Subject: servo motor for our axis modules

We build axis modules for a large maker of packaging machines. We need a brushless AC servo motor, about 12,000 a year. Our customer reopens prices with us every year, so we want a mid-priced motor whose cost holds at that volume.

It should give 2.6 kW at 3000 rpm from a 460 V three-phase servo amplifier: 10.2 Nm at standstill, 8.3 Nm at full speed and 27.1 Nm peak. It works in still air at up to 40 °C. The axes start and stop all day, so rotor inertia must stay below 0.0006 kg m². Belt pull is 750 N at the middle of the shaft end, and the bearings should last 20,000 hours at full speed under it.

The machine side is fixed: an IEC 60072-1 FF130 flange with a 110 j6 pilot and four M8 bolts on a 130 mm circle. The shaft end is 24 j6 by 50 mm, with an 8 mm key and an M8 centre thread. We have 220 mm behind the mounting face and 110 mm above the shaft axis, connectors included whichever way they point. Mass: 10 kg at most.

Our cables end in M23 plugs, nine-way for power and seventeen-way for signals. They may leave toward the machine, sideways or to the rear, and the fitter chooses on site. After a power cut the motor must still know its position over at least 3,000 turns. The amplifier also needs a signal if the windings overheat. We must be able to change the position sensor without disturbing the bearings.

IP51 is enough for most machines. For wet ones we want to add a shaft seal later, so please leave room for it.

We know you as a machining and motor-winding shop. Your lathes hold no closer than 0.023 mm on a 110 mm diameter, and you can fold sheet insulation only one crease at a time. Please keep handwork down accordingly.

**Design reasoning**

## What the duty asks of the motor

The rating agrees with itself: 8.3 Nm × 314 rad/s = 2.6 kW. Three cases size the structure:

- **Peak torque:** 27.1 Nm through the key, the rotor, the stator's seat and the flange.
- **Belt pull:** 750 N, 25 mm in front of the mounting face. The bearing centres are 15.2 and 142.5 mm behind that face, so the front bearing carries 750 × 167.5/127.3 = 987 N and the rear one 237 N.
- **Heat:** there is no fan, so winding heat leaves through the housing and the flange.

## A slim rotor, and copper packed tightly

| Choice | Taken | Weighed against it | Why it loses |
|---|---|---|---|
| Rotor | 51 mm across, 102 mm long | 60 × 73 mm, same torque | Inertia rises by (60/51)² to about 0.0007 kg m², over the limit |
| Stator core | Hinged chain, wound open | Closed ring, wound through 3 mm slot mouths | The nozzle needs a lane in each slot; fill is usually near 45 % |
| Front bearing | High-capacity 6205 | Plain 6205, C about 14 kN | About 15,000 hours |
| | | 6305, 62 mm outside | Its hub would run into the coil ends |
| Housing | Extruded | Die-cast barrel | Draft over 125 mm has to be bored away |

At 10.2 Nm the air-gap shear is 10.2/(2π × 0.0255² × 0.1) = 25 kPa, a normal value for neodymium magnets. About 1.5 kg of rotor at 25.5 mm radius gives ½ × 1.5 × 0.0255² = 0.0005 kg m².

Eight poles face twelve teeth, each tooth with its own coil. A coil has 192 turns of 0.53 mm wire: 42 mm² of copper in 67 mm² of room, or 63 %. Opened out straight, the chain leaves over 4 mm between full coils for the nozzle. It is then rolled shut and welded along its twelfth joint.

Four 3.7 Ω coils in parallel make a phase. At the stall current of 6.4 A rms the loss is 3 × 0.925 × 6.4² = 114 W cold, and about 160 W hot.

## Smoothing the torque with one core tool

Eight poles and twelve teeth cog 24 times a turn, every 15°. Four rotor cores, each turned 3.75° from the last, spread that over one period. Each core has two keyways and fits either way round, so one pressing gives all four positions on one straight key.

The magnets are glued, and a 0.25 mm stainless sleeve goes over them. At 3000 rpm they press on it with about 0.06 MPa, which is 0.06 × 25.4/0.25 = 6 MPa of hoop stress, where 304 yields at about 200. The sleeve would hold them even if the glue let go. The air gap is 0.75 mm.

## Holding the stator by its fit alone

The housing is shrunk on at 200 °C, without pins. The bore is 105.82 JS7 and the sheets are 106 +0.08/−0.025, so the interference is 0.14 to 0.28 mm. Heating opens the bore by about 0.44 mm.

With the case at 125 °C, the loosest pair keeps about 0.015 mm. On perfectly smooth parts that is still about 0.7 MPa over the seat, or some 170 Nm at a friction of 0.15, but roughness can bed in by as much, so the hot grip isn't shown. The tightest pair stresses the wall to about 70,000 × 0.28/105.8 = 185 MPa, above the 170 MPa at which 6063-T6 may yield. Such a housing may take a slight set once. Both ends stay open: before release the bore must be matched to each batch of sheets, which narrows the fit, and grip and stress worked out again.

## Shaft and bearings

The front bearing locates the shaft. Two bevelled rings wedge it against its shoulders without end play, and its outer ring is bonded in the aluminium. At 17.7 kN rating and 987 N, plus a share of the rotor's weight, it lasts about 31,000 hours at 3000 rpm.

The rear 6203 floats against a 100 N wave spring, which takes up play and heat growth. At 9.6 kN rating and about 350 N equivalent load, its life is above 100,000 hours.

The weakest shaft section under load is the retaining-ring groove, 22.4 mm across. Belt pull bends it to 750 × 33/1103 = 22 MPa and peak torque adds 12 MPa of shear. The groove's notch effect multiplies these by up to 4 and 2.5, together √(88² + 3 × 30²) = 102 MPa; C45 endures about 250, so it holds.

A recess in front of the bearing takes a 25 × 52 × 5 shaft seal.

## Insulation without folding

Folding paper one crease at a time would mean 24 slow liners a motor. Instead, liners and barriers are extruded PPSU profiles, cut to length. The liners stand 3.2 mm out of the stack for creepage. Moulded caps carry the end turns and, at the rear, the terminal pins. A ring-shaped board joins the coils, so no loose wires run between the 24 coil ends.

## Connectors, leads and the sensor

Above the stator the flat top of the housing is only about 4 mm thick, so no leads can pass there. Both M23 elbows therefore sit on a pad on the rear housing, above the encoder room. They turn 180° outward. Inward they meet each other after about 22°.

Three phase leads run in a slack loop round the encoder to a latched plug. The earth lead is screwed to the casting. One harness serves the encoder, and two thin leads serve three thermostats in series that open at 140 °C.

The encoder is a bought optical unit that counts 4096 turns. It sits on a 1:10 taper behind the rear bearing, held by one central screw and a spring plate.

## Materials and processes at 12,000 a year

| Piece | Material | Process and what it asks |
|---|---|---|
| Housing | Aluminium 6063-T6 | Extruded, sawn, bored: one section throughout |
| Front shield, rear housing, cover | Aluminium A380 | Die-cast, seats turned: draft, thin even walls, 0.5 mm stock |
| Laminations (200) | Steel M400-50A, 0.5 mm | Progressive die |
| Insulators (24) | PPS-GF40 | Moulded in a two-plate tool: no undercuts |
| Slot liners (24), phase barriers (12) | PPSU | Extruded: constant 0.5 mm wall |
| Connection board | FR4 | Etched, four copper rings |
| Shaft | Steel C45 | Turned, milled, ground |
| Rotor cores (4) | Sintered steel | Pressed, bore sized |
| Magnet sleeve | Stainless 304 | Cut from drawn tube |
| Balance rings (2) | Aluminium 6061-T6 | Turned from tube |
| Labels (3) | PET | Die-cut |

Magnets, bearings, retaining rings, encoder, elbows, plugs, thermostats, seals and screws are bought.

## Building it and opening it again

1. Line and cap the stack, open it out, wind it and roll it shut over the barriers. Fit thermostats and board, impregnate, then shrink the housing on.
2. Turn the housing's rear register only now, because the shrink fit widens that end.
3. Drop rings and cores hot onto the shaft. Add magnets and sleeve once all is cold.
4. Gauge the front shield's pilot. Fit the front bearing and rotor to the shield, then bring the stator over the rotor on a guide, as the magnets pull hard sideways.
5. Add the rear housing, elbows, encoder and cover.

To change the encoder, take off the cover, draw the three plugs, and remove the central screw and two plate screws. An M5 jacking screw pushes it off its taper. The bearings stay untouched. The new encoder must be zeroed with direct current in the windings.

## Check against the brief

| Target | Verdict |
|---|---|
| 10.2, 8.3 and 27.1 Nm at 460 V, in still air at 40 °C | To be tested; about 1.1 Nm per ampere (crest) is an estimate. The winding's temperature at 160 W has to be worked out first |
| Inertia below 0.0006 kg m² | Met by calculation: about 0.0005 |
| 750 N, 20,000 hours | Met for fatigue: about 31,000 at the front bearing, if the supplier confirms 17.7 kN. Grease life when hot is to be tested |
| 220 mm behind the face | Met by the motor alone: 182.5 to the cover, about 199 with an elbow turned back; a mating plug turned back needs more than the 21 mm left, so the buyer must say whether the 220 mm includes it |
| 110 mm above the axis | Met: 99.3 |
| 10 kg | Met: about 8.6 |
| FF130 bolt circle, shaft end | Met: 10 mm holes on 130 mm; 24 j6 × 50 mm, 8 mm key, M8 |
| Pilot 110 j6 | Met by sorting: +0.013/−0.009 is a band of 0.022 mm, and our lathe holds 0.023, so some pilots fall outside by up to 0.001 mm. Every pilot is gauged and shields outside the band are scrapped; that adds a measuring step and some scrap |
| M23 outlets to front, side and rear | Met, but each goes sideways only to its own side; inward turn limited to about 22°. Whether both may have to leave on one side is still to be asked |
| 3,000 turns remembered | Met: 4096 |
| Overheat signal | Met |
| Sensor change without touching bearings | Met |
| IP51 | To be tested |
| Room for a shaft seal | Met: 5.2 mm deep for a 5 mm seal |
| Mid price | Not costed; parts and labour at 12,000 a year must be priced before release, and suppliers asked how long their prices hold |

The weak spots are the housing wall at the tightest fit, the stator's grip at the loosest and the dependence on a special 6205. The bonded front bearing is also slow to replace.

design.py (build123d, millimetres) builds the pieces and their assembly, and ends with product, the parts list, where each made piece names the folder of its shop programs. Its other words: bodies: what moves as one, the first standing still; joins: how the copies of a body hold; joints: a tree, each at 0 in the pose drawn; holds_by: the pair that keeps a setting, or hand, or load; cables: drawn only; order: each copy with the way it comes from, and how far; show: about six seconds of the product at work; stands: false if it is held, hung or bolted down; mounted: what a wall, door or bench holds; part_of: the larger machine; in_place: wound, tied or threaded where it sits; carries: the load of its use; yearly: how many are made in a year; spec: the ratings, loads, sizes and flows of such a product; drives: what moves each axis; tools: tool points with their payload; tolerances: datums, sizes and fits that matter, by piece. Part 1 of 3:

FILE: design.py
"""Brushless AC servo motor, frame FF130: 2.6 kW at 3000 rpm, 8 poles, 12 tooth coils, multi-turn encoder, two M23 elbows.

Round pieces are built about their z axis, which points from the shaft end to the rear; their y is up.
A name that ends in _AT is a distance behind the mounting face.
"""

import functools
import math

from build123d import *


# Mounting flange, IEC 60072-1 FF130
FRAME, FLANGE_T, FLANGE_R = 114, 12, 4
HALF = FRAME / 2
PILOT_D, PILOT_H = 110, 2.7
PILOT_BAND = [-0.009, 0.013]  # j6; the lathe spreads 0.001 wider, so every pilot is gauged
BOLT_CIRCLE, BOLT_HOLE_D = 130, 10
NOTCH_DEPTH = 7
NOTCH = [(HALF + 2, 17), (53.5, 19.5, 3), (48, 29.2, 3), (41.5, 37, 1.2), (HALF + 2, 37)]

# Castings and fits
STOCK, DRAFT, CORE_DRAFT, CAST_R = 0.5, 1.5, 3, 1.5
LEAD_IN, SPIGOT_PLAY = 0.5, 0.04
SHRINK_FIT = 0.18  # the housing goes on at 200 C; within the bands of its seat and of the sheets it still grips with the case at 125 C
CORD, GLAND_W, GLAND_DEPTH = 1.5, 2, 1.15  # O-ring glands
PITCH = {3: 0.5, 4: 0.7, 5: 0.8, 8: 1.25}
DRILL_POINT = 140
DOWEL_D, DOWEL_L, DOWEL_IN, DOWEL_SEAT_D, DOWEL_HOLE_D, DOWEL_HOLE_DEPTH = 3, 8, 5, 2.98, 3.1, 4

# Middle housing
HOUSING_L, ARM, CORNER_RELIEF = 125, 36, 44
GROOVE = [(HALF, 12.5, 6), (54, 20.5, 0.6), (HALF, 25.5, 0.6)]
FRONT_BORE, STATOR_D, RELIEF, RELIEF_L = 104, 106, 0.45, 3
REAR_BORE, REGISTER_L = 106.2, 5  # turned once the stator is in, as the shrink fit widens this end
TIE_OUT, TIE_ALONG, TIE_HOLE_D, TIE_L = 52, 30.5, 4.5, 16
TIE_THREAD, TIE_DRILL = 13, 15.5
FRONT_TIES = [(i * a, k * b) for a, b in ((TIE_OUT, TIE_ALONG), (TIE_ALONG, TIE_OUT)) for i in (1, -1) for k in (1, -1)]
REAR_TIES = [(i * a, b) for a, b in ((TIE_OUT, TIE_ALONG), (TIE_ALONG, -TIE_OUT)) for i in (1, -1)]
FRONT_DOWEL, REAR_DOWEL = (15, -53.5), (21, -53.3)
LABEL_T, LABEL_R = 0.1, 3
WARNING_L, WARNING_W, WARNING_AT, WARNING_DROP = 36, 20, 109.7, 2
RATING_L, RATING_W, RATING_AT = 60, 48, 100  # on the underside

# Bearings: bore, outside, width
FRONT_BEARING, REAR_BEARING = (25, 52, 15), (17, 40, 12)  # high-capacity 6205 and plain 6203, C3, with FKM seals and grease for 150 C
FRONT_BEARING_AT, REAR_BEARING_AT = 7.7, 136.5
BEARING_GRIP, BEARING_PLAY, BEARING_EDGE = 0.012, 0.02, 0.6  # k5 on the shaft, H7 in the castings
RING_BEVEL, RING_PLAY = 15, 0.3  # bevelled retaining rings wedge the front bearing tight, and take up 0.25 of tolerance each; their grooves run on under it
BORE_RING_T, BORE_RING_D, BORE_BEVEL_D, BORE_GROOVE_D = 2, 54.8, 51, 56
SHAFT_RING_T, SHAFT_RING_D, SHAFT_BEVEL_D, SHAFT_GROOVE_D = 1.2, 23.2, 25.6, 22.4
WAVE_OD, WAVE_ID, WAVE_T, WAVES, WAVE_GAP, WAVE_PRESS = 39.4, 32.8, 0.45, 3, 2, 0.3

# Front shield, behind the mounting face
FRONT_HUB_D, FRONT_HUB_AT, FRONT_LIP_D = 62, 0.5, 46  # the hub stands back from the shaft's shoulder, clear of a pulley
FRONT_HUB_END, FRONT_HUB_CHAMFER = 24.4, 3.2  # keeps 3.3 of air to the coil ends
PILOT_WALL, FRONT_WEB_T, INNER_RIB_W, INNER_RIB_H = 3.5, 3.5, 3, 3
BRIDGE_AT, BRIDGE_W, BRIDGE_WALL, BRIDGE_ROOM, EJECTOR_D, EJECTOR_R, EJECTOR_ANGLE = 1.5, 24, 3, (34, 44), 6, 41, 8
BRIDGE_SLOT_R, BRIDGE_SLOT_W = 49.3, 3.8  # cores out the thick corner at the outer end of each bridge
SPIGOT_L, SPIGOT_WALL, GLAND_FROM = 4.5, 2.8, 1

# Rear housing, from its joint face
REAR_AT = FLANGE_T + HOUSING_L
REAR_L, LUG_T, PAD_Y = 37, 4.5, 58
FLUTE_Y, FLUTE_W, FLUTE_DEPTH = 17.3, 9, 1.6
KEEL_X, KEEL_W, KEEL_DEPTH = 16.5, 11, 2.8  # two flutes in the underside
REAR_SIDE = [(24.5, -HALF, 2), (24.5, -50.5, 1), (42, -ARM, 1), (HALF, -ARM, 1), (HALF, 24.5, 2.5), (50.5, 24.5, 1), (ARM, 42, 0.6)]
REAR_END = [(22.3, -55.4, 3), (22.5, -50.8, 1), (43, -33.3, 1), (55.4, -33, 4), (55.4, 23, 3), (50, 23.5, 1), (35, 41.8, 0.6)]
REAR_EDGE = 1.3
WEB_FROM, WEB_TO, WEB_R, REAR_HUB_D, REAR_HUB_END, REAR_LIP_D = 11, 13.5, 0.8, 48, 16, 24
REAR_RIB_W, REAR_RIB_H, REAR_RIB_ANGLES = 3, 2, (0, 90, 180, 270)
PRY_W, PRY_DEPTH, PRY_FROM, PRY_TAB_W, PRY_TAB_TO = 9, 1.2, 52.2, 7, 55  # notches under two tabs of the cover
COVER_SEAT_D, COVER_SEAT_DEPTH = 102, 5.5
BOSS_D, WING_R, WING_SEAT = 8, 35.5, 17
EARTH, EARTH_SEAT, EARTH_TURN = (36, 16), 22, 120
LEAD_WINDOW, WINDOW_BACK, WINDOW_MOUTH_D, WINDOW_MOUTH_Y, CORED_D = (17.5, 15), 2.2, 19, 51.5, 2.5
CORE_OUTS = [([(54, -21.5), (54, -33.3), (44, -33.3), (50.5, -21.5)], 29.5), ([(33.2, 42.9), (33.2, 50.3), (23, 50.3)], 10),
             ([(33.3, 42.6), (33.3, 54.8), (16, 54.8), (16, 52), (24, 48.8)], 4.5)]  # mouth and depth of the pockets in the joint face
SOCKET_PLAY, WINDOW_DRAFT = 1.3, 2  # round the stator's sockets in the web; in the pad
LEAD_SLEEVE_D, LEAD_SLEEVE_T, LEAD_SLEEVE_L, LEAD_SLEEVE_FROM = 5.5, 0.7, 20, 44

# Rear cover, from its seat
COVER_AT = REAR_AT + REAR_L
COVER_D, RIM_T, DOME_D, DOME_H, COVER_WALL, EAR_R = 106, 1.5, 102, 8.5, 2, 3.7
COVER_OUT, COVER_ALONG, COVER_HOLE_D = 46.5, 29, 3.4
COVER_SCREWS = [(i * a, b) for a, b in ((COVER_ALONG, COVER_OUT), (COVER_OUT, -COVER_ALONG)) for i in (1, -1)]
SHORT_THREAD, SHORT_DRILL, BOSS_THREADS = 5.3, 6.1, {3: 7.3, 4: 9.3}  # depths of tapped holes

# Shaft: end 24 j6 x 50 to IEC 60072-1, keyway to DIN 6885, tapped M8
END_D, END_L, END_THREAD, END_DRILL, END_MOUTH = 24, 50, 19, 24, 10
END_BAND = [-0.004, 0.009]  # j6
KEY_W, KEY_H, KEY_L, KEYWAY_W, KEYWAY_DEPTH, KEYWAY_L = 8, 7, 32, 7.97, 4, 43  # keyway P9
SHOULDER_EDGE, UNDERCUT_W, UNDERCUT_DEPTH = 0.15, 1, 0.2  # square shoulder in the plane of the mounting face
COLLAR_D, CORE_SEAT_D, REAR_SHOULDER_D = 31, 28, 22
BALANCE_GRIP, CORE_GRIP = 0.04, 0.02  # shrink fits on one ground seat: the aluminium rings take more than the sintered cores
TAPER_AT, TAPER_D, TAPER_L, TAPER, TAPER_THREAD, TAPER_DRILL, TAPER_MOUTH = 152, 10, 11, 0.1, 11, 13, 5  # encoder taper 1:10

# Rotor
POLES, PACKS, PACK_L, SKEW = 8, 4, 25.4, 3.75
CORE_D, RIB_W, RIB_H, MAGNET_T, MAGNET_L, MAGNET_ARC, BOND = 43, 2.3, 1, 3.6, 25.2, 38, 0.05
ROTOR_KEY_W, ROTOR_KEY_L, ROTOR_KEYWAY_L, ROTOR_KEY_FROM, CORE_KEYWAY_W, CORE_KEYWAY_TO = 4, 100, 100.2, 11.5, 4.05, 15.9  # DIN 6885
CORE_KEYWAY_R, CORE_BORE = 0.7, CORE_SEAT_D + BALANCE_GRIP - CORE_GRIP
CORE_KEYWAYS, INDEX_D, INDEX_R = (90 + 1.5 * SKEW, 180 + 0.5 * SKEW), 2.5, 18.7
SLEEVE_D, SLEEVE_T, SLEEVE_LAP, BALANCE_D, BALANCE_T, BALANCE_EDGE = 51, 0.25, 2.5, 50.4, 3, 0.3
ROTOR_L = PACKS * PACK_L

# Stator
TEETH, STATOR_BORE, SHEET_T = 12, 52.5, 0.5
STATOR_BAND = [-0.025, 0.08]  # on the outside of the sheets: the blanking die is cut to the drawn size and wears larger
STACK_AT, STACK_L = 31.5, 100  # stacked to this height within half a sheet, not by count; the rear spigot stays 1 clear
TOOTH_W, SHOE_R, YOKE_R, SLOT_MOUTH, SLOT_R = 8, 28.2, 44, 3, 0.5
HINGE_T, HINGE_RELIEF, TONGUE_R, TONGUE_H, WELD_GROOVE_D = 0.55, (3, 1.2), 48.5, 0.8, 2.5
SHEAR_W = 0.01  # the joints of the yoke are sheared without a gap, and drawn this wide
PEG_R, PEG_HOLE, PEG_PLAY, PEG_L, MARK_D = 46.3, (4, 2), 0.15, 2.5, 3  # the pegs stand behind the middle of each tooth, where the yoke carries least flux
TURNS, WIRE_D = 192, 0.53
CAP_T = 3.2  # the liners stand as far out of the stack: the creepage to earth for 460 V
CAP_IN, CAP_LIP_W, CAP_LIP_H, CAP_OUT, CAP_H, CAP_PLAY, CAP_EDGE, CAP_DRAFT = 26.7, 13, 5, 47.6, 10.8, 0.3, 0.8, 0.6
POCKET_W, POCKET_FLOOR, TERMINAL, TERMINAL_D, TERMINAL_L, TERMINAL_IN, TERMINAL_GRIP = 3.2, 8.6, (45.4, 4), 1, 7, 2.6, 0.01
LINER_T, LINER_R, LINER_PLAY, LINER_GAP = 0.5, 0.75, 0.02, 0.2
BARRIER_T, BARRIER_L, BARRIER_R = 0.5, 112, 0.2
MOUTH_LAP, JOINT_LAP = 1.4, 2.7  # the barrier's flanges lap so far over the liners, which keeps 3 of creepage to the iron
COIL_IN, COIL_STEP, COIL_OUT, HEEL_T, HEEL_BUILD, WRAP_H = 28.85, 1.2, 42.9, 0.45, 4.2, 1.2
BOARD_OD, BOARD_ID, BOARD_T, BOARD_RELIEF_R, TERMINAL_HOLE_D, PHASE_HOLE_D = 96, 63, 1.6, 38, 1.4, 1.5
SWITCH_SIZE, SWITCH_R, SWITCH_ANGLES = (6, 9, 3), 34.5, (120, 150, 180)
SHEETS = round(STACK_L / SHEET_T)
TOOTH_STEP = 360 / TEETH
STACK_MIDDLE = STACK_AT + STACK_L / 2
ROTOR_AT = STACK_MIDDLE - ROTOR_L / 2
BOARD_AT = STACK_AT + STACK_L + CAP_H

# The stator's two sockets and their plugs, from the top of the board: ways, pitch, radius and angle of their place
PHASES, SENSOR = (3, 4.2, 38.5, 315), (2, 3, 35, 225)
SOCKET_H, SOCKET_WALL, PLUG_PLAY, PLUG_NOSE, PLUG_BACK = 12, 1.2, 0.1, 8, 6
LATCH_W, LATCH_T, LATCH_DROP, RAMP_H = 3, 0.9, 3, 0.6
SOCKET_TAIL_D, SOCKET_TAIL_OUT, SOCKET_STAGGER, SOCKET_FOOT, SOCKET_FLANGE = 1.2, 0.6, 1.8, 2, 1.5

# Leads: diameter and bend radius, and the radii at which they are laid round the axis
LEAD_D, LEAD_BEND, HARNESS_D, HARNESS_BEND, THIN_D, THIN_BEND = 2.2, 8, 3.4, 12, 1, 4
PHASE_LOOP_R, SENSOR_LOOP_R, RETURN_R = 40.5, 44, 41.3

# Encoder, from the front of its body
PLATE_T, ENCODER_D, ENCODER_L, ENCODER_BASE, ENCODER_WALL = 0.3, 50, 23.5, 9, 1.5
HOLLOW_D, HOLLOW_END, SCREW_SEAT, DISC_D, DISC_Z, DISC_T = 14, 22, 16, 40, 10.3, 1
SENSOR_Z, SENSOR_T, COUNTER_Z, COUNTER_T = 12.5, 1.6, 20, 1.2
SOCKET, PLUG_L, PLUG_GRIP = (6, 14, 4.6), 3.5, 0.04
FRAME_IN, FRAME_W, FRAME_Z, FOLD_R, LEG_W, LEG_PAD_H, WING_W = 26.8, 3.5, 11, 0.7, 12, 3.5, 15
BACK_OFF = 5  # thread for the jacking screw that pushes the encoder off its taper
ENCODER_AT = REAR_AT + WING_SEAT + PLATE_T

# M23 x 1 elbows, from the middle of their seat; the mouth points to -x
ELBOW_AT, ELBOW_Y = 156.5, 19
BASE_W, BASE_T, BASE_H, GUSSET_H, BASE_PITCH, BASE_RING_D = 28, 4, 12, 9.4, 22.6, 22
NECK_D, NECK_BORE, NECK_GAP, FLARE_D, FLARE_ANGLE = 26, 16, 0.1, 25.8, 10
ARCH_Y, ARCH = 7.5, [(-12, 13), (0, 19.7, 5), (12, 13)]  # the flare rises under a bevelled arch in each side of the barrel
JOURNAL_D, SWIVEL_SEAL_D, SWIVEL_SEAL_Z = 20, 17.5, 9.5
RETAINER_Z, RETAINER_WIRE, RETAINER_PLAY, RETAINER_GAP = 6, 1.6, 0.1, 20  # the ring's gap is in degrees
BARREL_Z, BARREL_D, BARREL_L, BARREL_BORE, CREST, LAND_DEPTH = 26, 27.6, 23.3, 18, 1.5, 0.6
BACK_X, BACK_W, TAIL_W, BACK_EDGE = 13.2, 25.8, 24, 2.5  # the heads of the base's screws pass the back
SPINE_X, SPINE_D, COVE, COVE_D, SCREW_WAY_D = 10.7, 7.4, (12.4, 6.2), 4, 6
MITRE = [(-14.7, -14), (4.2, 6.5), (8.3, 6.5), (15.3, 14.5)]
GRIP_D, GRIP_DEPTH, GRIP_FROM, GRIPS = 2, 0.4, -20.5, ((24, 0), (41, 3), (58, -3))  # each flute's angle above the axis, and its rear end
SPANNER_W, SPANNER_FROM, SPANNER_TO = 25.2, -14.5, -8.5
CRESCENT, CRESCENT_W, CRESCENT_DEPTH = [(1, 7.2), (3, 6.7), (4.6, 5.6)], 1.2, 3.6
NOSE_D, NOSE_L, NOSE_BORE, NOSE_IN, NOSE_NECK, THREAD_FROM = 23, 18.7, 19.5, 6.3, 22, 5.7
POWER_TURNS, FEEDBACK_TURNS = 9, 12
INSERT_FROM, INSERT_TO, PIN_L = -31, -17, 23
POWER_PINS = [(-3.2, -3.5), (-5, 1.8), (5, 1.8), (3.2, -3.5)]  # A, B, C and earth
SPARE_PINS = [(0, 0.5), (-3.2, 5.8), (0, 6.4), (3.2, 5.8), (0, -6.6)]


def polar(radius, angle):
    return radius * math.cos(math.radians(angle)), radius * math.sin(math.radians(angle))


def lean(length, angle):
    return length * math.tan(math.radians(angle))


def turned(point, angle):
    """A corner (x, y) or (x, y, radius), turned about the origin."""
    c, s = polar(1, angle)
    return (point[0] * c - point[1] * s, point[0] * s + point[1] * c, *point[2:])


def both_sides(corners):
    """The corners of the +x side, and their mirror images."""
    return [*corners, *((-c[0], *c[1:]) for c in reversed(corners))]


def outline(corners, plane=Plane.XY):
    """A closed sketch through corners (x, y) or (x, y, radius)."""
    if sum(a[0] * b[1] - a[1] * b[0] for a, b in zip(corners, [*corners[1:], corners[0]])) < 0:
        corners = corners[::-1]
    with BuildSketch(plane) as sketch:
        Polygon(*(c[:2] for c in corners), align=None)
        for radius in sorted({c[2] for c in corners if len(c) > 2}):
            spots = [c[:2] for c in corners if c[2:] == (radius,)]
            fillet([v for v in sketch.vertices() if any(math.dist((v.X, v.Y), spot) < 1e-4 for spot in spots)], radius)
    return sketch.sketch


def section(corners):
    """Half a section (radius, z), to be revolved about z."""
    return outline(corners, Plane.XZ)


def level(z):
    return Plane.XY.offset(z)


def drilled(d, depth, thread=0, thread_depth=0):
    """The room that a drill of d, and a tap after it, take below z = 0."""
    wall = [(thread / 2, 0), (thread / 2, -thread_depth), (d / 2, -thread_depth)] if thread else [(d / 2, 0)]
    with BuildPart() as hole:
        revolve(section([(0, 0), *wall, (d / 2, -depth), (0, -depth - lean(d / 2, 90 - DRILL_POINT / 2))]), Axis.Z)
    return hole.part


def tap_drill(thread):
    return round(thread - PITCH[thread] + 0.01, 1)


def tapped(thread, thread_depth, depth):
    return drilled(tap_drill(thread), depth, thread, thread_depth)


def spigot(d, way):
    """The turned wall of a spigot for a bore of d, with its gland and lead-in: (radius, z) from its shoulder at z = 0."""
    r, floor = (d - SPIGOT_PLAY) / 2, d / 2 - GLAND_DEPTH
    wall = [(r, 0), (r, GLAND_FROM), (floor, GLAND_FROM), (floor, GLAND_FROM + GLAND_W), (r, GLAND_FROM + GLAND_W), (r, SPIGOT_L - LEAD_IN), (r - LEAD_IN, SPIGOT_L)]
    return [(a, way * z) for a, z in wall]


def rib(width, height, start, end, foot, way=1):
    """A drafted rib along x from start to end that stands on z = foot, toward way."""
    root = width / 2 + lean(height, CORE_DRAFT)
    corners = [(root + 1.5, foot - way), (root + 1.5, foot - way * 0.2), (root, foot, 1), (width / 2, foot + way * height, 0.8)]
    with BuildPart() as part:
        extrude(outline(both_sides(corners), Plane.YZ.offset(start)), end - start)
    return part.part


# ---------------------------------------------------------------- housing and end castings


def housing_corners(groove=GROOVE):
    """The outside of the extrusion: grooved sides, plain top and bottom, corners relieved for the mounting bolts."""
    quarter = [*groove, (HALF, ARM, 1), (CORNER_RELIEF, ARM, 5), (ARM, CORNER_RELIEF, 5), (ARM, HALF, 3.5)]
    return both_sides([*((x, -y, r) for x, y, r in reversed(quarter)), *quarter])


def housing_bore():
    """The turned wall (radius, z), from the front face; the stator stops on its step."""
    front, seat, rear, step, register = FRONT_BORE / 2, (STATOR_D - SHRINK_FIT) / 2, REAR_BORE / 2, STACK_AT - FLANGE_T, HOUSING_L - REGISTER_L
    return [(front + LEAD_IN, 0), (front, LEAD_IN), (front, step), (seat + RELIEF, step), (seat + RELIEF, step + 1), (seat, step + RELIEF_L), (seat, register),
            (rear, register), (rear, HOUSING_L - LEAD_IN), (rear + LEAD_IN, HOUSING_L)]


def make_housing():
    with BuildPart() as housing:
        extrude(outline(housing_corners()), HOUSING_L)
        revolve(section([(0, 0), *housing_bore(), (0, HOUSING_L)]), Axis.Z, mode=Mode.SUBTRACT)
        for ties, dowel, z, flip in ((FRONT_TIES, FRONT_DOWEL, 0, 180), (REAR_TIES, REAR_DOWEL, HOUSING_L, 0)):
            with Locations(*(Location((x, y, z), (flip, 0, 0)) for x, y in ties)):
                add(tapped(4, TIE_THREAD, TIE_DRILL), mode=Mode.SUBTRACT)
            with Locations(Location((*dowel, z), (flip, 0, 0))):
                add(drilled(DOWEL_SEAT_D, DOWEL_IN + 1), mode=Mode.SUBTRACT)
    return housing.part


def notch_corners(wider):
    """One screw notch of the flange, grown by the draft."""
    ways = [(0, -1.1), (-0.6, -0.85), (-0.85, -0.55), (-2.1, 1), (0, 1)]
    return [(c[0] + wider * i, c[1] + wider * k, *c[2:]) for c, (i, k) in zip(NOTCH, ways)]


def bridge_rooms():
    """Hollow the four bridges of the front shield from behind."""
    inner, outer = BRIDGE_ROOM
    with BuildPart() as rooms:
        with BuildSketch(level(FLANGE_T)):
            with PolarLocations((inner + outer) / 2, 4, 45):
                RectangleRounded(outer - inner, BRIDGE_W - 2 * BRIDGE_WALL, 2)
        extrude(amount=BRIDGE_AT + BRIDGE_WALL - FLANGE_T, taper=CORE_DRAFT + 1)
        fillet(rooms.edges().group_by(Axis.Z)[0], 1)
    return rooms.part


@functools.cache
def front_shield_casting():
    face, back, nose, tip = -STOCK, FLANGE_T + STOCK, -PILOT_H - STOCK, FLANGE_T + SPIGOT_L + STOCK
    floor, seat = FLANGE_T - FRONT_WEB_T, FRONT_BEARING_AT + FRONT_BEARING[2] - STOCK
    pilot, hub, ring = PILOT_D / 2 + STOCK, FRONT_HUB_D / 2, PILOT_D / 2 - PILOT_WALL
    outer, inner, bore = FRONT_BORE / 2 + STOCK, FRONT_BORE / 2 - SPIGOT_WALL, FRONT_BEARING[1] / 2 - 0.25
    pocket, hub_face = lean(floor - nose, CORE_DRAFT), FRONT_HUB_AT - STOCK
    hub_end = [(hub - 1.4, FRONT_HUB_END - FRONT_HUB_CHAMFER, 1), (hub - 1.4 - FRONT_HUB_CHAMFER, FRONT_HUB_END, 1)]
    with BuildPart() as shield:
        for z in (face, back):
            with BuildSketch(level(z)):
                side = FRAME - 2 * lean(back - z, 1)
                RectangleRounded(side, side, FLANGE_R)
        loft(ruled=True)
        revolve(section([(0, nose), (pilot - 0.1, nose), (pilot, face), (0, face)]), Axis.Z)
        revolve(section([(0, back), (outer, back), (outer - 0.2, tip), (0, tip)]), Axis.Z)
        revolve(section([(0, FLANGE_T), (inner - 0.3, FLANGE_T, CAST_R), (inner, tip), (0, tip)]), Axis.Z, mode=Mode.SUBTRACT)
        revolve(section([(0, floor + 1), (hub + 2, floor + 1), (hub + 2, FLANGE_T), (hub - 0.8, FLANGE_T, CAST_R), *hub_end, (0, FRONT_HUB_END)]), Axis.Z)
        # pocket between hub and pilot ring, with four wide bridges on which the ejectors bear, and four ribs behind the web
        revolve(section([(0, nose), (0, hub_face), (hub, hub_face), (hub + pocket, floor, CAST_R), (ring - pocket, floor, CAST_R), (ring, nose)]), Axis.Z, mode=Mode.SUBTRACT)
        with PolarLocations(0, 4, 45):
            add(rib(BRIDGE_W, floor - BRIDGE_AT, hub - 4, ring + 0.5, floor, -1))
        add(bridge_rooms(), mode=Mode.SUBTRACT)
        with BuildSketch(level(BRIDGE_AT)):
            for angle in range(45, 360, 90):
                SlotArc(Edge.make_three_point_arc(*(polar(BRIDGE_SLOT_R, angle + k * EJECTOR_ANGLE) for k in (-1, 0, 1))), BRIDGE_SLOT_W)
        extrude(amount=floor - BRIDGE_AT, taper=CORE_DRAFT - 0.5, mode=Mode.SUBTRACT)
        with Locations(*((*polar(EJECTOR_R, angle + side * EJECTOR_ANGLE), BRIDGE_AT) for angle in range(45, 360, 90) for side in (1, -1))):
            Cylinder(EJECTOR_D / 2, 0.6, mode=Mode.SUBTRACT)
        with PolarLocations(0, 4):
            add(rib(INNER_RIB_W, INNER_RIB_H, hub - 2, inner + 1, FLANGE_T))
        revolve(section([(0, nose), (bore, nose), (bore - lean(seat - nose, 2), seat, 1), (FRONT_LIP_D / 2, seat), (FRONT_LIP_D / 2 + 0.2, FRONT_HUB_END), (0, FRONT_HUB_END)]), Axis.Z, mode=Mode.SUBTRACT)
        for angle in range(0, 360, 90):
            for side in (1, -1):
                steps = ((face, lean(NOTCH_DEPTH - face, 2)), (NOTCH_DEPTH, 0))
                loft([outline([turned((c[0], side * c[1], *c[2:]), angle) for c in notch_corners(wider)], level(z)) for z, wider in steps], ruled=True, mode=Mode.SUBTRACT)
        with Locations((0, 0, face)), PolarLocations(BOLT_CIRCLE / 2, 4, 45):
            Cone(BOLT_HOLE_D / 2 - 0.25, BOLT_HOLE_D / 2 - 0.25 - lean(back - face, CORE_DRAFT), back - face, align=(Align.CENTER, Align.CENTER, Align.MIN), mode=Mode.SUBTRACT)
            Cone(BOLT_HOLE_D / 2 + LEAD_IN + STOCK, BOLT_HOLE_D / 2 - 1, 1 + LEAD_IN + STOCK, align=(Align.CENTER, Align.CENTER, Align.MIN), mode=Mode.SUBTRACT)
    return shield.part


def ring_groove(seat_d, floor_d, bevel_d, thickness):
    """The groove (radius, z) of a bevelled ring before the front bearing, from its sloping wall round to its square one."""
    wall = [(d / 2, FRONT_BEARING_AT - thickness + lean(abs(d - bevel_d) / 2, RING_BEVEL)) for d in (seat_d, floor_d)]
    return [*wall, *((d / 2, FRONT_BEARING_AT + RING_PLAY) for d in (floor_d, seat_d))]


def front_seat():
    """The turned bore (radius, z): recess for the optional narrow shaft seal 25 x 52 x 5, ring groove, bearing seat."""
    d = FRONT_BEARING[1] + BEARING_PLAY
    return [(d / 2 + LEAD_IN, FRONT_HUB_AT), (d / 2, FRONT_HUB_AT + LEAD_IN), *ring_groove(d, BORE_GROOVE_D, BORE_BEVEL_D, BORE_RING_T), (d / 2, FRONT_BEARING_AT + FRONT_BEARING[2])]


def make_front_shield():
    far, seat, tip = FRAME, FRONT_BEARING_AT + FRONT_BEARING[2], FLANGE_T + SPIGOT_L
    with BuildPart() as shield:
        add(front_shield_casting())
        front = [(FRONT_HUB_D / 2 + 1, FRONT_HUB_AT), (FRONT_HUB_D / 2 + 1, -PILOT_H), (PILOT_D / 2 - LEAD_IN, -PILOT_H), (PILOT_D / 2, LEAD_IN - PILOT_H), (PILOT_D / 2, 0), (far, 0)]
        revolve(section([(0, -FLANGE_T), (0, seat), *reversed(front_seat()), *front, (far, -FLANGE_T)]), Axis.Z, mode=Mode.SUBTRACT)
        back = [(r, FLANGE_T + z) for r, z in spigot(FRONT_BORE, 1)]
        revolve(section([(far, FLANGE_T), *back, (YOKE_R, tip), (YOKE_R, tip + 2), (far, tip + 2)]), Axis.Z, mode=Mode.SUBTRACT)
        with PolarLocations(BOLT_CIRCLE / 2, 4, 45):
            Hole(BOLT_HOLE_D / 2)
        with Locations(*FRONT_TIES):
            Hole(TIE_HOLE_D / 2)
        with Locations((*FRONT_DOWEL, FLANGE_T)):
            add(drilled(DOWEL_HOLE_D, DOWEL_HOLE_DEPTH), mode=Mode.SUBTRACT)
    return shield.part


def plug_size(ways, pitch, wider=0):
    """Length and thickness of a plug's body, grown on every side."""
    return ways * pitch + 2 * wider, pitch + 1.2 + 2 * wider


def socket_place(socket):
    """Its row of contacts points away from the axis."""
    return Location(polar(*socket[2:]), socket[3])


REAR_SEAT_FROM = REAR_BEARING_AT - REAR_AT
REAR_SEAT_TO = REAR_SEAT_FROM + REAR_BEARING[2] + WAVE_GAP
BOSSES = [((WING_R, 0), WING_SEAT), ((-WING_R, 0), WING_SEAT), (EARTH, EARTH_SEAT)]


BASE_HOLES = [(i * BASE_PITCH / 2, k * BASE_PITCH / 2) for i in (1, -1) for k in (1, -1)]
PAD_SEATS = [(side * ELBOW_Y, ELBOW_AT - REAR_AT) for side in (1, -1)]
PAD_SCREWS = [(x + i, z + k) for x, z in PAD_SEATS for i, k in BASE_HOLES]


def encoder_room():
    end, hub, room, seat = REAR_L + STOCK, REAR_HUB_D / 2, COVER_SEAT_D / 2 - 0.3, REAR_SEAT_TO - STOCK
    with BuildPart() as part:
        revolve(section([(0, end), (room, end), (room - lean(end - WEB_TO, 1.9), WEB_TO, WEB_R), (hub + 0.5, WEB_TO, CAST_R), (hub - 1.5, REAR_HUB_END), (REAR_LIP_D / 2 + 0.2, REAR_HUB_END), (REAR_LIP_D / 2, seat), (0, seat)]), Axis.Z)
    return part.part


def core_outs():
    """Pockets that keep the corners of the rear housing thin; the middle housing covers them."""
    with BuildPart() as pockets:
        for corners, depth in CORE_OUTS:
            for i in (1, -1):
                extrude(outline([(i * x, y, 1.3) for x, y in corners], level(-STOCK)), depth, taper=2)
    return pockets.part


def pad_cores():
    """What a slide forms in the pad: a window with a round mouth for each connector's leads, and the holes for its screws."""
    with BuildPart() as cores:
        with BuildSketch(Plane.XZ.offset(-ARM)):
            with Locations(*((x, z + WINDOW_BACK) for x, z in PAD_SEATS)):
                SlotOverall(*LEAD_WINDOW)
        extrude(amount=ARM - PAD_Y - 1, taper=-WINDOW_DRAFT)
        with BuildSketch(Plane.XZ.offset(-WINDOW_MOUTH_Y)):
            with Locations(*PAD_SEATS):
                Circle(WINDOW_MOUTH_D / 2)
        extrude(amount=WINDOW_MOUTH_Y - PAD_Y - 1, taper=-WINDOW_DRAFT)
        with BuildSketch(Plane.XZ.offset(SHORT_THREAD - PAD_Y)):
            with Locations(*PAD_SCREWS):
                Circle(CORED_D / 2)
        extrude(amount=-SHORT_THREAD - 1)
    return cores.part


@functools.cache
def rear_housing_casting():
    face, end, tip, mouth = -STOCK, REAR_L + STOCK, -SPIGOT_L - STOCK, REAR_SEAT_FROM - STOCK
    outer, inner, hub = REAR_BORE / 2 + STOCK, REAR_BORE / 2 - SPIGOT_WALL, REAR_HUB_D / 2
    room, bore, seat = COVER_SEAT_D / 2 - 0.4, REAR_BEARING[1] / 2 - 0.25, REAR_SEAT_TO - STOCK
    flute = [(HALF, FLUTE_Y - FLUTE_W / 2, 6), (HALF - FLUTE_DEPTH, FLUTE_Y, 0.6), (HALF, FLUTE_Y + FLUTE_W / 2, 0.6)]
    smaller = 1 - lean(LUG_T - face, DRAFT) / HALF
    with BuildPart() as housing:
        # lug plate, in which the grooves of the extrusion run out, and the faceted body with the connector pad
        loft([outline([(x * smaller, y * smaller, r) for x, y, r in housing_corners()], level(face)), outline(housing_corners(flute), level(LUG_T))], ruled=True)
        rows = ((REAR_SIDE, PAD_Y + 0.8, LUG_T, 1), (REAR_END, PAD_Y + 0.3, end - REAR_EDGE, 1), (REAR_END, PAD_Y + 0.3, end, 1 - 0.7 * REAR_EDGE / HALF))
        loft([outline([(x * size, y * size, r) for x, y, r in both_sides([*side, (side[-1][0], pad, 2)])], level(z)) for side, pad, z, size in rows], ruled=True)
        for i in (1, -1):
            for k in (1, -1):
                floors = ((HALF - FLUTE_DEPTH, LUG_T), (REAR_END[3][0] - 0.4, end))
                loft([outline([(i * x, k * FLUTE_Y, 0.6), (i * (x + 2 * FLUTE_DEPTH), k * FLUTE_Y + FLUTE_W), (i * (x + 2 * FLUTE_DEPTH), k * FLUTE_Y - FLUTE_W)], level(z)) for x, z in floors], ruled=True, mode=Mode.SUBTRACT)
            floors = ((KEEL_DEPTH - HALF, LUG_T), (KEEL_DEPTH + 0.6 - HALF, end))
            loft([outline([(i * KEEL_X, y, 6), (i * KEEL_X + KEEL_W, y - 2 * KEEL_DEPTH), (i * KEEL_X - KEEL_W, y - 2 * KEEL_DEPTH)], level(z)) for y, z in floors], ruled=True, mode=Mode.SUBTRACT)
        revolve(section([(0, tip), (outer - 0.2, tip), (outer, face), (0, face)]), Axis.Z)
        # room for the coil ends, bearing hub, web and encoder room
        deep = lean(WEB_FROM - tip, 2.5)
        revolve(section([(0, tip), (inner, tip), (inner - deep, WEB_FROM, WEB_R), (hub + 0.5, WEB_FROM, CAST_R), (hub, mouth), (bore, mouth), (bore - lean(seat - mouth, 2.5), seat, 1), (0, seat)]), Axis.Z, mode=Mode.SUBTRACT)
        add([encoder_room(), pad_cores(), core_outs()], mode=Mode.SUBTRACT)
        with Locations(*((x, y, end) for x, y in COVER_SCREWS)):
            Hole(CORED_D / 2, SHORT_THREAD)
        for angle in REAR_RIB_ANGLES:
            add(rib(REAR_RIB_W, REAR_RIB_H, hub - 2, room + 1, WEB_TO), rotation=(0, 0, angle))
        for (x, y), top in BOSSES:
            with Locations((x, y, WEB_TO)):
                high = top + STOCK - WEB_TO
                Cone(BOSS_D / 2 + lean(high, CORE_DRAFT), BOSS_D / 2, high, align=(Align.CENTER, Align.CENTER, Align.MIN))
        # windows through which the stator's sockets stand into the encoder room
        with BuildSketch(level(WEB_FROM)):
            for socket in (PHASES, SENSOR):
                with Locations(socket_place(socket)):
                    RectangleRounded(*plug_size(*socket[:2], PLUG_PLAY + SOCKET_WALL + SOCKET_PLAY), 2)
        extrude(amount=WEB_TO - WEB_FROM, taper=-CORE_DRAFT - 1, mode=Mode.SUBTRACT)
        # notches for a blade under the cover's tabs
        with BuildSketch(level(REAR_L - PRY_DEPTH)):
            with PolarLocations(PRY_FROM + PRY_W / 2, 2, 90):
                RectangleRounded(PRY_W, PRY_W, 1.5)
        extrude(amount=PRY_DEPTH + STOCK, taper=-5, mode=Mode.SUBTRACT)
    return housing.part


def rear_seat():
    """The turned seat (radius, z) in which the rear bearing floats."""
    r = (REAR_BEARING[1] + BEARING_PLAY) / 2
    return [(r + LEAD_IN, REAR_SEAT_FROM), (r, REAR_SEAT_FROM + LEAD_IN), (r, REAR_SEAT_TO)]


def cover_seat():
    r = COVER_SEAT_D / 2
    return [(r + LEAD_IN, REAR_L), (r, REAR_L - LEAD_IN), (r, REAR_L - COVER_SEAT_DEPTH)]


def make_rear_housing():
    far = FRAME
    with BuildPart() as housing:
        add(rear_housing_casting())
        front = [(far, 0), *spigot(REAR_BORE, -1), (YOKE_R, -SPIGOT_L), (YOKE_R, REAR_SEAT_FROM), *rear_seat(), (0, REAR_SEAT_TO)]
        revolve(section([*front, (0, -REAR_L), (far, -REAR_L)]), Axis.Z, mode=Mode.SUBTRACT)
        revolve(section([(far, REAR_L), *cover_seat(), (0, REAR_L - COVER_SEAT_DEPTH), (0, 2 * REAR_L), (far, 2 * REAR_L)]), Axis.Z, mode=Mode.SUBTRACT)
        with Locations((0, PAD_Y, 0)):
            Box(far, far, 2 * far, align=(Align.CENTER, Align.MIN, Align.CENTER), mode=Mode.SUBTRACT)
        with Locations(*(Location((x, PAD_Y, z), (-90, 0, 0)) for x, z in PAD_SCREWS)):
            add(tapped(3, SHORT_THREAD, SHORT_DRILL), mode=Mode.SUBTRACT)
        with Locations(*((x, y, REAR_L) for x, y in COVER_SCREWS)):
            add(tapped(3, SHORT_THREAD, SHORT_DRILL), mode=Mode.SUBTRACT)
        for ((x, y), top), thread in zip(BOSSES, (3, 3, 4)):
            with Locations((x, y, top)):
                Cylinder(BOSS_D / 2 + 1, 1, align=(Align.CENTER, Align.CENTER, Align.MIN), mode=Mode.SUBTRACT)
                add(tapped(thread, BOSS_THREADS[thread], top - WEB_FROM + 1), mode=Mode.SUBTRACT)
        with Locations(*((x, y, LUG_T) for x, y in REAR_TIES)):
            Hole(TIE_HOLE_D / 2, LUG_T)
        with Locations(Location((*REAR_DOWEL, 0), (180, 0, 0))):
            add(drilled(DOWEL_HOLE_D, DOWEL_HOLE_DEPTH), mode=Mode.SUBTRACT)
    return housing.part


def dome(base_r, base_z, top):
    """A spherical cap, as a half section."""
    radius = (base_r**2 + (top - base_z) ** 2) / (2 * (top - base_z))
    with BuildSketch() as cap:
        with BuildLine():
            RadiusArc((0, top), (base_r, base_z), radius)
            Polyline((base_r, base_z), (0, base_z), (0, top))
        make_face()
    return cap.sketch


COVER_ROOM_R = COVER_SEAT_D / 2 - SPIGOT_WALL


@functools.cache
def cover_casting():
    face, tip, outer = -STOCK, -SPIGOT_L - STOCK, COVER_SEAT_D / 2 + STOCK
    with BuildPart() as cover:
        with BuildSketch(level(face)) as rim:
            Circle(COVER_D / 2)
            with Locations(*COVER_SCREWS):
                Circle(EAR_R)
            RectangleRounded(PRY_TAB_W, 2 * PRY_TAB_TO, 1)
            fillet([v for v in rim.vertices() if abs(math.hypot(v.X, v.Y) - COVER_D / 2) < 0.01 and abs(v.Y) > 1 and abs(v.X) > PRY_TAB_W], 2)
            with Locations(*COVER_SCREWS):
                Circle(COVER_HOLE_D / 2, mode=Mode.SUBTRACT)
        extrude(amount=RIM_T - face)
        revolve(Plane.XZ * dome(DOME_D / 2, RIM_T, DOME_H), Axis.Z)
        # pilot for the O-ring
        revolve(section([(0, tip), (outer - 0.2, tip), (outer, face), (0, face)]), Axis.Z)
        with BuildSketch(Plane.XZ) as room:
            Polygon((0, tip), (COVER_ROOM_R, tip), (COVER_ROOM_R - 0.4, 1), (0, 1), align=None)
            add(dome(COVER_ROOM_R - 0.4, 1, DOME_H - COVER_WALL))
            fillet(room.vertices().sort_by_distance((COVER_ROOM_R, 1, 0))[0], CAST_R)
        revolve(axis=Axis.Z, mode=Mode.SUBTRACT)
    return cover.part


def make_cover():
    with BuildPart() as cover:
        add(cover_casting())
        revolve(section([(FRAME, 0), *spigot(COVER_SEAT_D, -1), (0, -SPIGOT_L), (0, -DOME_H), (FRAME, -DOME_H)]), Axis.Z, mode=Mode.SUBTRACT)
    return cover.part


def make_label(length, width):
    with BuildPart() as label:
        with BuildSketch():
            RectangleRounded(length, width, LABEL_R)
        extrude(amount=LABEL_T)
    return label.part


def make_warning_label():
    return make_label(WARNING_L, WARNING_W)


def make_rating_label():
    return make_label(RATING_L, RATING_W)


# ---------------------------------------------------------------- rotor

COLLAR_FROM, COLLAR_TO = FRONT_BEARING_AT + FRONT_BEARING[2], ROTOR_AT - BALANCE_T
CORE_SEAT_TO = ROTOR_AT + ROTOR_L + BALANCE_T + 0.4
JOURNAL_TO, SHAFT_TO = REAR_BEARING_AT + REAR_BEARING[2] + 1, TAPER_AT + TAPER_L
SHAFT_GROOVE = ring_groove(SHAFT_BEVEL_D, SHAFT_GROOVE_D, SHAFT_BEVEL_D, SHAFT_RING_T)


def shaft_front():
    """(radius, z) from the drive end to the collar."""
    end, seat, collar = END_D / 2, (FRONT_BEARING[0] + BEARING_GRIP) / 2, COLLAR_D / 2
    return [(end - LEAD_IN, -END_L), (end, LEAD_IN - END_L), (end, 0), (seat - SHOULDER_EDGE, 0), (seat, 2 * SHOULDER_EDGE), (seat, COLLAR_FROM), (collar - 0.3, COLLAR_FROM), (collar, COLLAR_FROM + 0.3)]


def shaft_rear():
    """(radius, z) from the collar to the encoder taper."""
    core, shoulder, seat = (CORE_SEAT_D + BALANCE_GRIP) / 2, REAR_SHOULDER_D / 2, (REAR_BEARING[0] + BEARING_GRIP) / 2
    return [(COLLAR_D / 2, COLLAR_TO), (core, COLLAR_TO), (core, CORE_SEAT_TO - 0.8), (core - 0.4, CORE_SEAT_TO), (shoulder, CORE_SEAT_TO), (shoulder, REAR_BEARING_AT), (seat, REAR_BEARING_AT),
            (seat, JOURNAL_TO - 0.8), (seat - 0.4, JOURNAL_TO), (TAPER_D / 2, JOURNAL_TO), (TAPER_D / 2, TAPER_AT), ((TAPER_D - TAPER * TAPER_L) / 2, SHAFT_TO)]


def make_shaft():
    with BuildPart() as shaft:
        revolve(section([(0, -END_L), *shaft_front(), *shaft_rear(), (0, SHAFT_TO)]), Axis.Z)
        revolve(section(SHAFT_GROOVE), Axis.Z, mode=Mode.SUBTRACT)
        with BuildSketch():
            Circle(END_D / 2)
            Circle(END_D / 2 - UNDERCUT_DEPTH, mode=Mode.SUBTRACT)
        extrude(amount=-UNDERCUT_W, mode=Mode.SUBTRACT)
        with BuildSketch(Plane((0, ROTOR_KEY_FROM, STACK_MIDDLE), x_dir=(0, 0, 1), z_dir=(0, 1, 0))):
            SlotOverall(ROTOR_KEYWAY_L, ROTOR_KEY_W)
        extrude(amount=ROTOR_KEY_W, mode=Mode.SUBTRACT)
        with BuildSketch(Plane((0, END_D / 2 - KEYWAY_DEPTH, -END_L), x_dir=(0, 0, 1), z_dir=(0, 1, 0))):
            SlotOverall(2 * KEYWAY_L, KEYWAY_W)
        extrude(amount=KEY_H, mode=Mode.SUBTRACT)
        with Locations(Location((0, 0, -END_L), (180, 0, 0))):
            add(tapped(8, END_THREAD, END_DRILL), mode=Mode.SUBTRACT)
            Cone(0, END_MOUTH / 2, END_MOUTH / 2, align=(Align.CENTER, Align.CENTER, Align.MAX), mode=Mode.SUBTRACT)
        with Locations((0, 0, SHAFT_TO)):
            add(tapped(4, TAPER_THREAD, TAPER_DRILL), mode=Mode.SUBTRACT)
            Cone(0, TAPER_MOUTH / 2, TAPER_MOUTH / 2, align=(Align.CENTER, Align.CENTER, Align.MAX), mode=Mode.SUBTRACT)
    return shaft.part


def make_key():
    with BuildPart() as key:
        Box(KEY_W, KEY_H, KEY_L, align=(Align.CENTER, Align.MIN, Align.MIN))
        chamfer(key.edges().filter_by(Axis.Z), 0.3)
    return key.part


def make_rotor_key():
    with BuildPart() as key:
        with BuildSketch(Plane((0, 0, 0), x_dir=(0, 0, 1), z_dir=(0, 1, 0))):
            SlotOverall(ROTOR_KEY_L, ROTOR_KEY_W)
        extrude(amount=ROTOR_KEY_W)
        chamfer(key.edges().group_by(Axis.Y)[-1], 0.3)
    return key.part


def core_keyways():
    with BuildSketch() as keyways:
        with Locations(*(Location(polar(CORE_KEYWAY_TO, angle), angle) for angle in CORE_KEYWAYS)):
            RectangleRounded(ROTOR_KEY_W, CORE_KEYWAY_W, CORE_KEYWAY_R, align=(Align.MAX, Align.CENTER))
    return keyways.sketch


def core_outline():
    """A round hub with a rib between each two magnets."""
    with BuildSketch() as core:
        Circle(CORE_D / 2)
        with PolarLocations(CORE_D / 2, POLES, 180 / POLES):
            RectangleRounded(2 * RIB_H, RIB_W, 0.4)
    return core.sketch


def make_rotor_core():
    """Its two keyways, with the core one way round or the other, give the four steps of the skew; a dimple marks the first."""
    with BuildPart() as core:
        extrude(core_outline(), PACK_L)
        Hole(CORE_BORE / 2)
        chamfer([e for e in core.edges().filter_by(GeomType.CIRCLE) if abs(e.radius - CORE_BORE / 2) < 0.01], LEAD_IN)
        extrude(core_keyways(), PACK_L, mode=Mode.SUBTRACT)
        with Locations((*polar(INDEX_R, CORE_KEYWAYS[0]), PACK_L)):
            Cone(INDEX_D / 2 - 0.3, INDEX_D / 2, 0.3, align=(Align.CENTER, Align.CENTER, Align.MAX), mode=Mode.SUBTRACT)
    return core.part


def make_magnet():
    inner = CORE_D / 2 + BOND
    with BuildPart() as magnet:
        with BuildSketch(Plane.XZ.rotated((0, 0, -MAGNET_ARC / 2))):
            with Locations((inner, (PACK_L - MAGNET_L) / 2)):
                Rectangle(MAGNET_T, MAGNET_L, align=Align.MIN)
        revolve(axis=Axis.Z, revolution_arc=MAGNET_ARC)
    return magnet.part


def ring(outside, inside, height):
    with BuildPart() as part:
        with BuildSketch():
            Circle(outside / 2)
            Circle(inside / 2, mode=Mode.SUBTRACT)
        extrude(amount=height)
    return part.part


def make_magnet_sleeve():
    """Laps over both balance rings, which grow into it when the heat eases their grip on the shaft."""
    return ring(SLEEVE_D, SLEEVE_D - 2 * SLEEVE_T, ROTOR_L + 2 * SLEEVE_LAP)


def make_balance_ring():
    with BuildPart() as balance:
        add(ring(BALANCE_D, CORE_SEAT_D, BALANCE_T))
        for k, size in ((0, LEAD_IN), (-1, BALANCE_EDGE)):
            chamfer(balance.edges().filter_by(GeomType.CIRCLE).group_by(Axis.Z)[-1].sort_by(SortBy.RADIUS)[k], size)
    return balance.part


def raceway(bore, outside, width, play):
    """The line (radius, z) between the two rings of a ball bearing; the row of balls goes with the outer ring"""
    r, half = (bore + 0.32 * (outside - bore)) / 2 + play, width / 6 - play
    return [(r, width / 2 - half), (r - 1, width / 2 - half + 1), (r - 1, width / 2 + half - 1), (r, width / 2 + half)]


def make_inner_ring(bore, outside, width):
    race = raceway(bore, outside, width, 0)
    with BuildPart() as inner:
        revolve(section([(bore / 2, 0, BEARING_EDGE), (race[0][0], 0), *race, (race[0][0], width), (bore / 2, width, BEARING_EDGE)]), Axis.Z)
    return inner.part


def make_outer_ring(bore, outside, width):
    """With its two seals, which lie 0.3 below its faces."""
    race, land, r = raceway(bore, outside, width, 0.04), (outside - 0.3 * (outside - bore)) / 2, outside / 2
    lip = race[0][0]
    with BuildPart() as outer:
        revolve(section([(lip, 0.3), (land, 0.3), (land, 0), (r, 0, BEARING_EDGE), (r, width, BEARING_EDGE), (land, width), (land, width - 0.3), (lip, width - 0.3), *reversed(race)]), Axis.Z)
    return outer.part


def make_circlip(edge_d, bevel_d, width, thickness, lug):
    """A bevelled retaining ring as it sits in its groove, flat face up; width and lug are negative for a ring in a bore."""
    r = edge_d / 2
    eye_r, gap = r + lug / 2, 1.2 * abs(lug)
    eyes = [polar(eye_r, 90 + side * math.degrees(gap / eye_r) * 0.75) for side in (1, -1)]
    with BuildPart() as clip:
        with BuildSketch():
            Circle(max(r, r + width))
            Circle(min(r, r + width), mode=Mode.SUBTRACT)
            Polygon((0, 0), *((2 * x, 2 * y) for x, y in reversed(eyes)), align=None, mode=Mode.SUBTRACT)
            with Locations(*eyes):
                Circle(abs(lug) / 2 - 0.05)
                Circle(1, mode=Mode.SUBTRACT)
        extrude(amount=thickness)
        past = r - math.copysign(0.5, width)
        revolve(section([(bevel_d / 2, 0), (past, 0), (past, lean(abs(past - bevel_d / 2), RING_BEVEL))]), Axis.Z, mode=Mode.SUBTRACT)
    return clip.part


def make_wave_spring():
    """It stands 5 high when free, which outlasts the 0.5 by which tolerances and heat change its gap; drawn nearly as fitted"""
    rise = (WAVE_GAP + WAVE_PRESS - WAVE_T) / 2
    edges = [Edge.make_spline([Vector(*polar(d / 2, a), rise * (1 + polar(1, WAVES * a)[0])) for a in range(0, 360, 15)], periodic=True) for d in (WAVE_ID, WAVE_OD)]
    with BuildPart() as spring:
        extrude(Face.make_surface_from_curves(*edges), WAVE_T, dir=(0, 0, 1))
    return spring.part

# ---------------------------------------------------------------- stator; a tooth, like a slot, is drawn about +x

SLOT_ANGLES = [90 + TOOTH_STEP * (k + 0.5) for k in range(TEETH)]
TOOTH_ANGLES = [90 + TOOTH_STEP * k for k in range(TEETH)]
WELD_ANGLE, *HINGE_ANGLES = SLOT_ANGLES
MARK_ANGLES = TOOTH_ANGLES[2::4]
SLOT_APEX = YOKE_R / polar(1, TOOTH_STEP / 2)[0]
HINGE_R = STATOR_D / 2 - HINGE_T - HINGE_RELIEF[1] / 2
LINER_L, LINED = STACK_L + 2 * CAP_T, LINER_PLAY + LINER_T


def pair(point):
    """A place on a tooth, and its mirror image."""
    return [(point[0], side * point[1]) for side in (1, -1)]


TERMINALS = [[turned(place, angle) for place in pair(TERMINAL)] for angle in TOOTH_ANGLES]


def slot_side(u, off):
    """How far from a tooth's middle, at u from the axis, a line lies that keeps off from the middle of the slot."""
    return lean(u, TOOTH_STEP / 2) - off / polar(1, TOOTH_STEP / 2)[0]


def slot_corners():
    wall = [(SHOE_R, slot_side(SHOE_R, SLOT_MOUTH / 2), 0.3), (SHOE_R, TOOTH_W / 2, SLOT_R), (YOKE_R, TOOTH_W / 2, SLOT_R)]
    side = [(STATOR_BORE / 2 - 1, -SLOT_MOUTH / 2, 0.3), *(turned(corner, -TOOTH_STEP / 2) for corner in wall)]
    return [*side, (SLOT_APEX, 0, SLOT_R), *((x, -y, r) for x, y, r in reversed(side))]


def yoke_joint(angle):
    """The line on which the yoke is sheared behind a slot: up to a hinge, or, with a tongue, right through to the weld."""
    if angle in HINGE_ANGLES:
        return [(SLOT_APEX - 0.2, 0), (HINGE_R - 0.4, 0)]
    return [(SLOT_APEX - 0.2, 0), (TONGUE_R - 1.5 * TONGUE_H, 0), (TONGUE_R, TONGUE_H), (TONGUE_R + 1.5 * TONGUE_H, 0), ((STATOR_D - WELD_GROOVE_D) / 2 + 0.1, 0)]


def make_lamination():
    """A chain of twelve tooth segments on eleven thin hinges. The stack is opened out straight for winding, which leaves 4.5 between full coils for the nozzle;
    it is then rolled shut and welded along its twelfth joint. By the three notches in its back a fixture clocks it to the housing's dowel holes."""
    with BuildPart() as sheet:
        with BuildSketch():
            Circle(STATOR_D / 2)
            Circle(STATOR_BORE / 2, mode=Mode.SUBTRACT)
            with PolarLocations(0, TEETH, SLOT_ANGLES[0]):
                add(outline(slot_corners()), mode=Mode.SUBTRACT)
            with PolarLocations(PEG_R, TEETH, TOOTH_ANGLES[0]):
                SlotOverall(*PEG_HOLE, rotation=90, mode=Mode.SUBTRACT)
            with Locations(*(polar(STATOR_D / 2, angle) for angle in MARK_ANGLES)):
                Circle(MARK_D / 2, mode=Mode.SUBTRACT)
            with Locations(polar(STATOR_D / 2, WELD_ANGLE)):
                Circle(WELD_GROOVE_D / 2, mode=Mode.SUBTRACT)
            with Locations(*(Location(polar(HINGE_R, angle), angle + 90) for angle in HINGE_ANGLES)):
                SlotOverall(*HINGE_RELIEF, mode=Mode.SUBTRACT)
            for angle in SLOT_ANGLES:
                add(outline([turned((x, y + side * SHEAR_W / 2), angle) for side in (1, -1) for x, y in yoke_joint(angle)[::side]]), mode=Mode.SUBTRACT)
        extrude(amount=SHEET_T)
    return sheet.part


def make_insulator():
    """End cap of one tooth: an oblong peg into the yoke, a rounded saddle for the turns, a lip over the shoe, and a wall with two pockets for the terminal pins."""
    shoulder = CAP_OUT - 1.4
    wall = [(YOKE_R, slot_side(YOKE_R, CAP_PLAY), 0.4), (shoulder, slot_side(shoulder, CAP_PLAY), 0.4), (CAP_OUT, TERMINAL[1] + POCKET_W / 2 + 1.2, 2)]
    saddle = both_sides([(TOOTH_W / 2, 0), (TOOTH_W / 2 - lean(CAP_T, CAP_DRAFT), CAP_T, CAP_EDGE)])
    pocket = both_sides([(POCKET_W / 2, POCKET_FLOOR, 0.4), (POCKET_W / 2 + 0.2, CAP_H + 1)])
    with BuildPart() as cap:
        extrude(outline(saddle, Plane.YZ.offset(SHOE_R - 0.5)), YOKE_R - SHOE_R + 1)
        with BuildSketch():
            with Locations(((CAP_IN + SHOE_R) / 2, 0)):
                RectangleRounded(SHOE_R - CAP_IN, CAP_LIP_W, 0.4)
        extrude(amount=CAP_LIP_H, taper=CAP_DRAFT)
        extrude(outline([*wall, *((u, -v, r) for u, v, r in reversed(wall))]), CAP_H, taper=CAP_DRAFT)
        for u, v in pair(TERMINAL):
            extrude(outline([(c[0] + v, *c[1:]) for c in pocket], Plane.YZ.offset(u)), CAP_OUT - YOKE_R, both=True, mode=Mode.SUBTRACT)
            with Locations((u, v, POCKET_FLOOR)):
                Hole((TERMINAL_D - TERMINAL_GRIP) / 2, TERMINAL_IN)
        with BuildSketch():
            with Locations((PEG_R, 0)):
                SlotOverall(*(size - PEG_PLAY for size in PEG_HOLE), rotation=90)
        extrude(amount=-PEG_L, taper=CORE_DRAFT)
    return cap.part


def make_terminal_pin():
    """Its knurl, which bites into the cap, is left out"""
    with BuildPart() as pin:
        Cylinder(TERMINAL_D / 2, TERMINAL_L, align=(Align.CENTER, Align.CENTER, Align.MIN))
        chamfer(pin.edges().filter_by(GeomType.CIRCLE), 0.3)
    return pin.part


def liner_section():
    """An open channel that lies on the back of the shoe, the side of the tooth and the yoke; both legs reach the middle of the slot."""
    shoe, yoke, side = SHOE_R + LINER_PLAY, YOKE_R - LINER_PLAY, TOOTH_W / 2 + LINER_PLAY
    mouth, joint = (slot_side(u, LINER_GAP / 2) for u in (shoe, yoke - LINER_T))
    outside = [(shoe, mouth), (shoe, side, LINER_R), (yoke, side, LINER_R), (yoke, joint)]
    inside = [(yoke - LINER_T, joint), *((u, side + LINER_T, LINER_R - LINER_T) for u in (yoke - LINER_T, shoe + LINER_T)), (shoe + LINER_T, mouth)]
    return outline([*outside, *inside])


def make_slot_liner():
    """Lines one side of a tooth; the wire is wound straight into it."""
    with BuildPart() as liner:
        extrude(liner_section(), LINER_L / 2, both=True)
    return liner.part


def barrier_section():
    """A web between the two coils of a slot, with one flange that closes the slot's mouth and one that covers the yoke's joint."""
    flanges = []
    for face, way, lap in ((SHOE_R + LINED + LINER_PLAY, 1, MOUTH_LAP), (YOKE_R - LINED - LINER_PLAY, -1, JOINT_LAP)):
        back, tip = face + way * BARRIER_T, slot_side(face, 0) - lap
        flanges += [(face, slot_side(face, 0)), (face, tip, BARRIER_R), (back, tip, BARRIER_R), (back, slot_side(back, BARRIER_T / 2), BARRIER_R)][::way]
    side = [turned(corner, -TOOTH_STEP / 2) for corner in flanges]
    return outline([*side, *((x, -y, r) for x, y, r in reversed(side[1:-1]))])


def make_phase_barrier():
    """Laid between two coils as the stack is rolled shut."""
    with BuildPart() as barrier:
        extrude(barrier_section(), BARRIER_L / 2, both=True)
    return barrier.part


def coil_build(u):
    """The depth of the winding at u from the axis: its layers step back from the shoe, and further out they fill its half of the slot."""
    return min(COIL_STEP + u - COIL_IN, slot_side(u, BARRIER_T / 2 + LINER_PLAY) - TOOTH_W / 2 - LINED)


def make_coil():
    """The layers round a tooth, centred on z = 0, with both ends wrapped on their terminal pins; wire and resin are one solid"""
    width, wrap = TOOTH_W + 2 * LINED, STACK_L / 2 + POCKET_FLOOR + 0.1
    knee = COIL_IN + (coil_build(COIL_OUT) - lean(COIL_OUT - COIL_IN, TOOTH_STEP / 2) - COIL_STEP) / (1 - lean(1, TOOTH_STEP / 2))
    with BuildPart() as coil:
        for u in (COIL_IN, knee, COIL_OUT):
            with BuildSketch(Plane.YZ.offset(u)):
                RectangleRounded(width + 2 * coil_build(u), LINER_L + 2 * coil_build(u), coil_build(u) + 0.5)
        loft(ruled=True)
        # the turns next to the yoke stop short of the barrier's flange
        with BuildSketch(Plane.YZ.offset(COIL_OUT)):
            RectangleRounded(width + 2 * HEEL_BUILD, LINER_L + 2 * HEEL_BUILD, HEEL_BUILD + 0.5)
        extrude(amount=HEEL_T)
        Box(FRAME, width, LINER_L, mode=Mode.SUBTRACT)
        with BuildSketch(Plane.YZ.offset(COIL_OUT - 1)):
            with Locations(*((v, wrap + WRAP_H / 2) for _, v in pair(TERMINAL))):
                Circle(WIRE_D / 2)
        extrude(amount=TERMINAL[0] - COIL_OUT + 1)
        with Locations(*((*place, wrap) for place in pair(TERMINAL))):
            Cylinder(TERMINAL_D / 2 + WIRE_D, WRAP_H, align=(Align.CENTER, Align.CENTER, Align.MIN))
            Cylinder(TERMINAL_D / 2 + 0.02, WRAP_H, align=(Align.CENTER, Align.CENTER, Align.MIN), mode=Mode.SUBTRACT)
    return coil.part


def contacts(ways, pitch):
    return [(k - (ways - 1) / 2) * pitch for k in range(ways)]


PHASE_TAILS = [(x, SOCKET_STAGGER * (-1) ** k) for k, x in enumerate(contacts(*PHASES[:2]))]
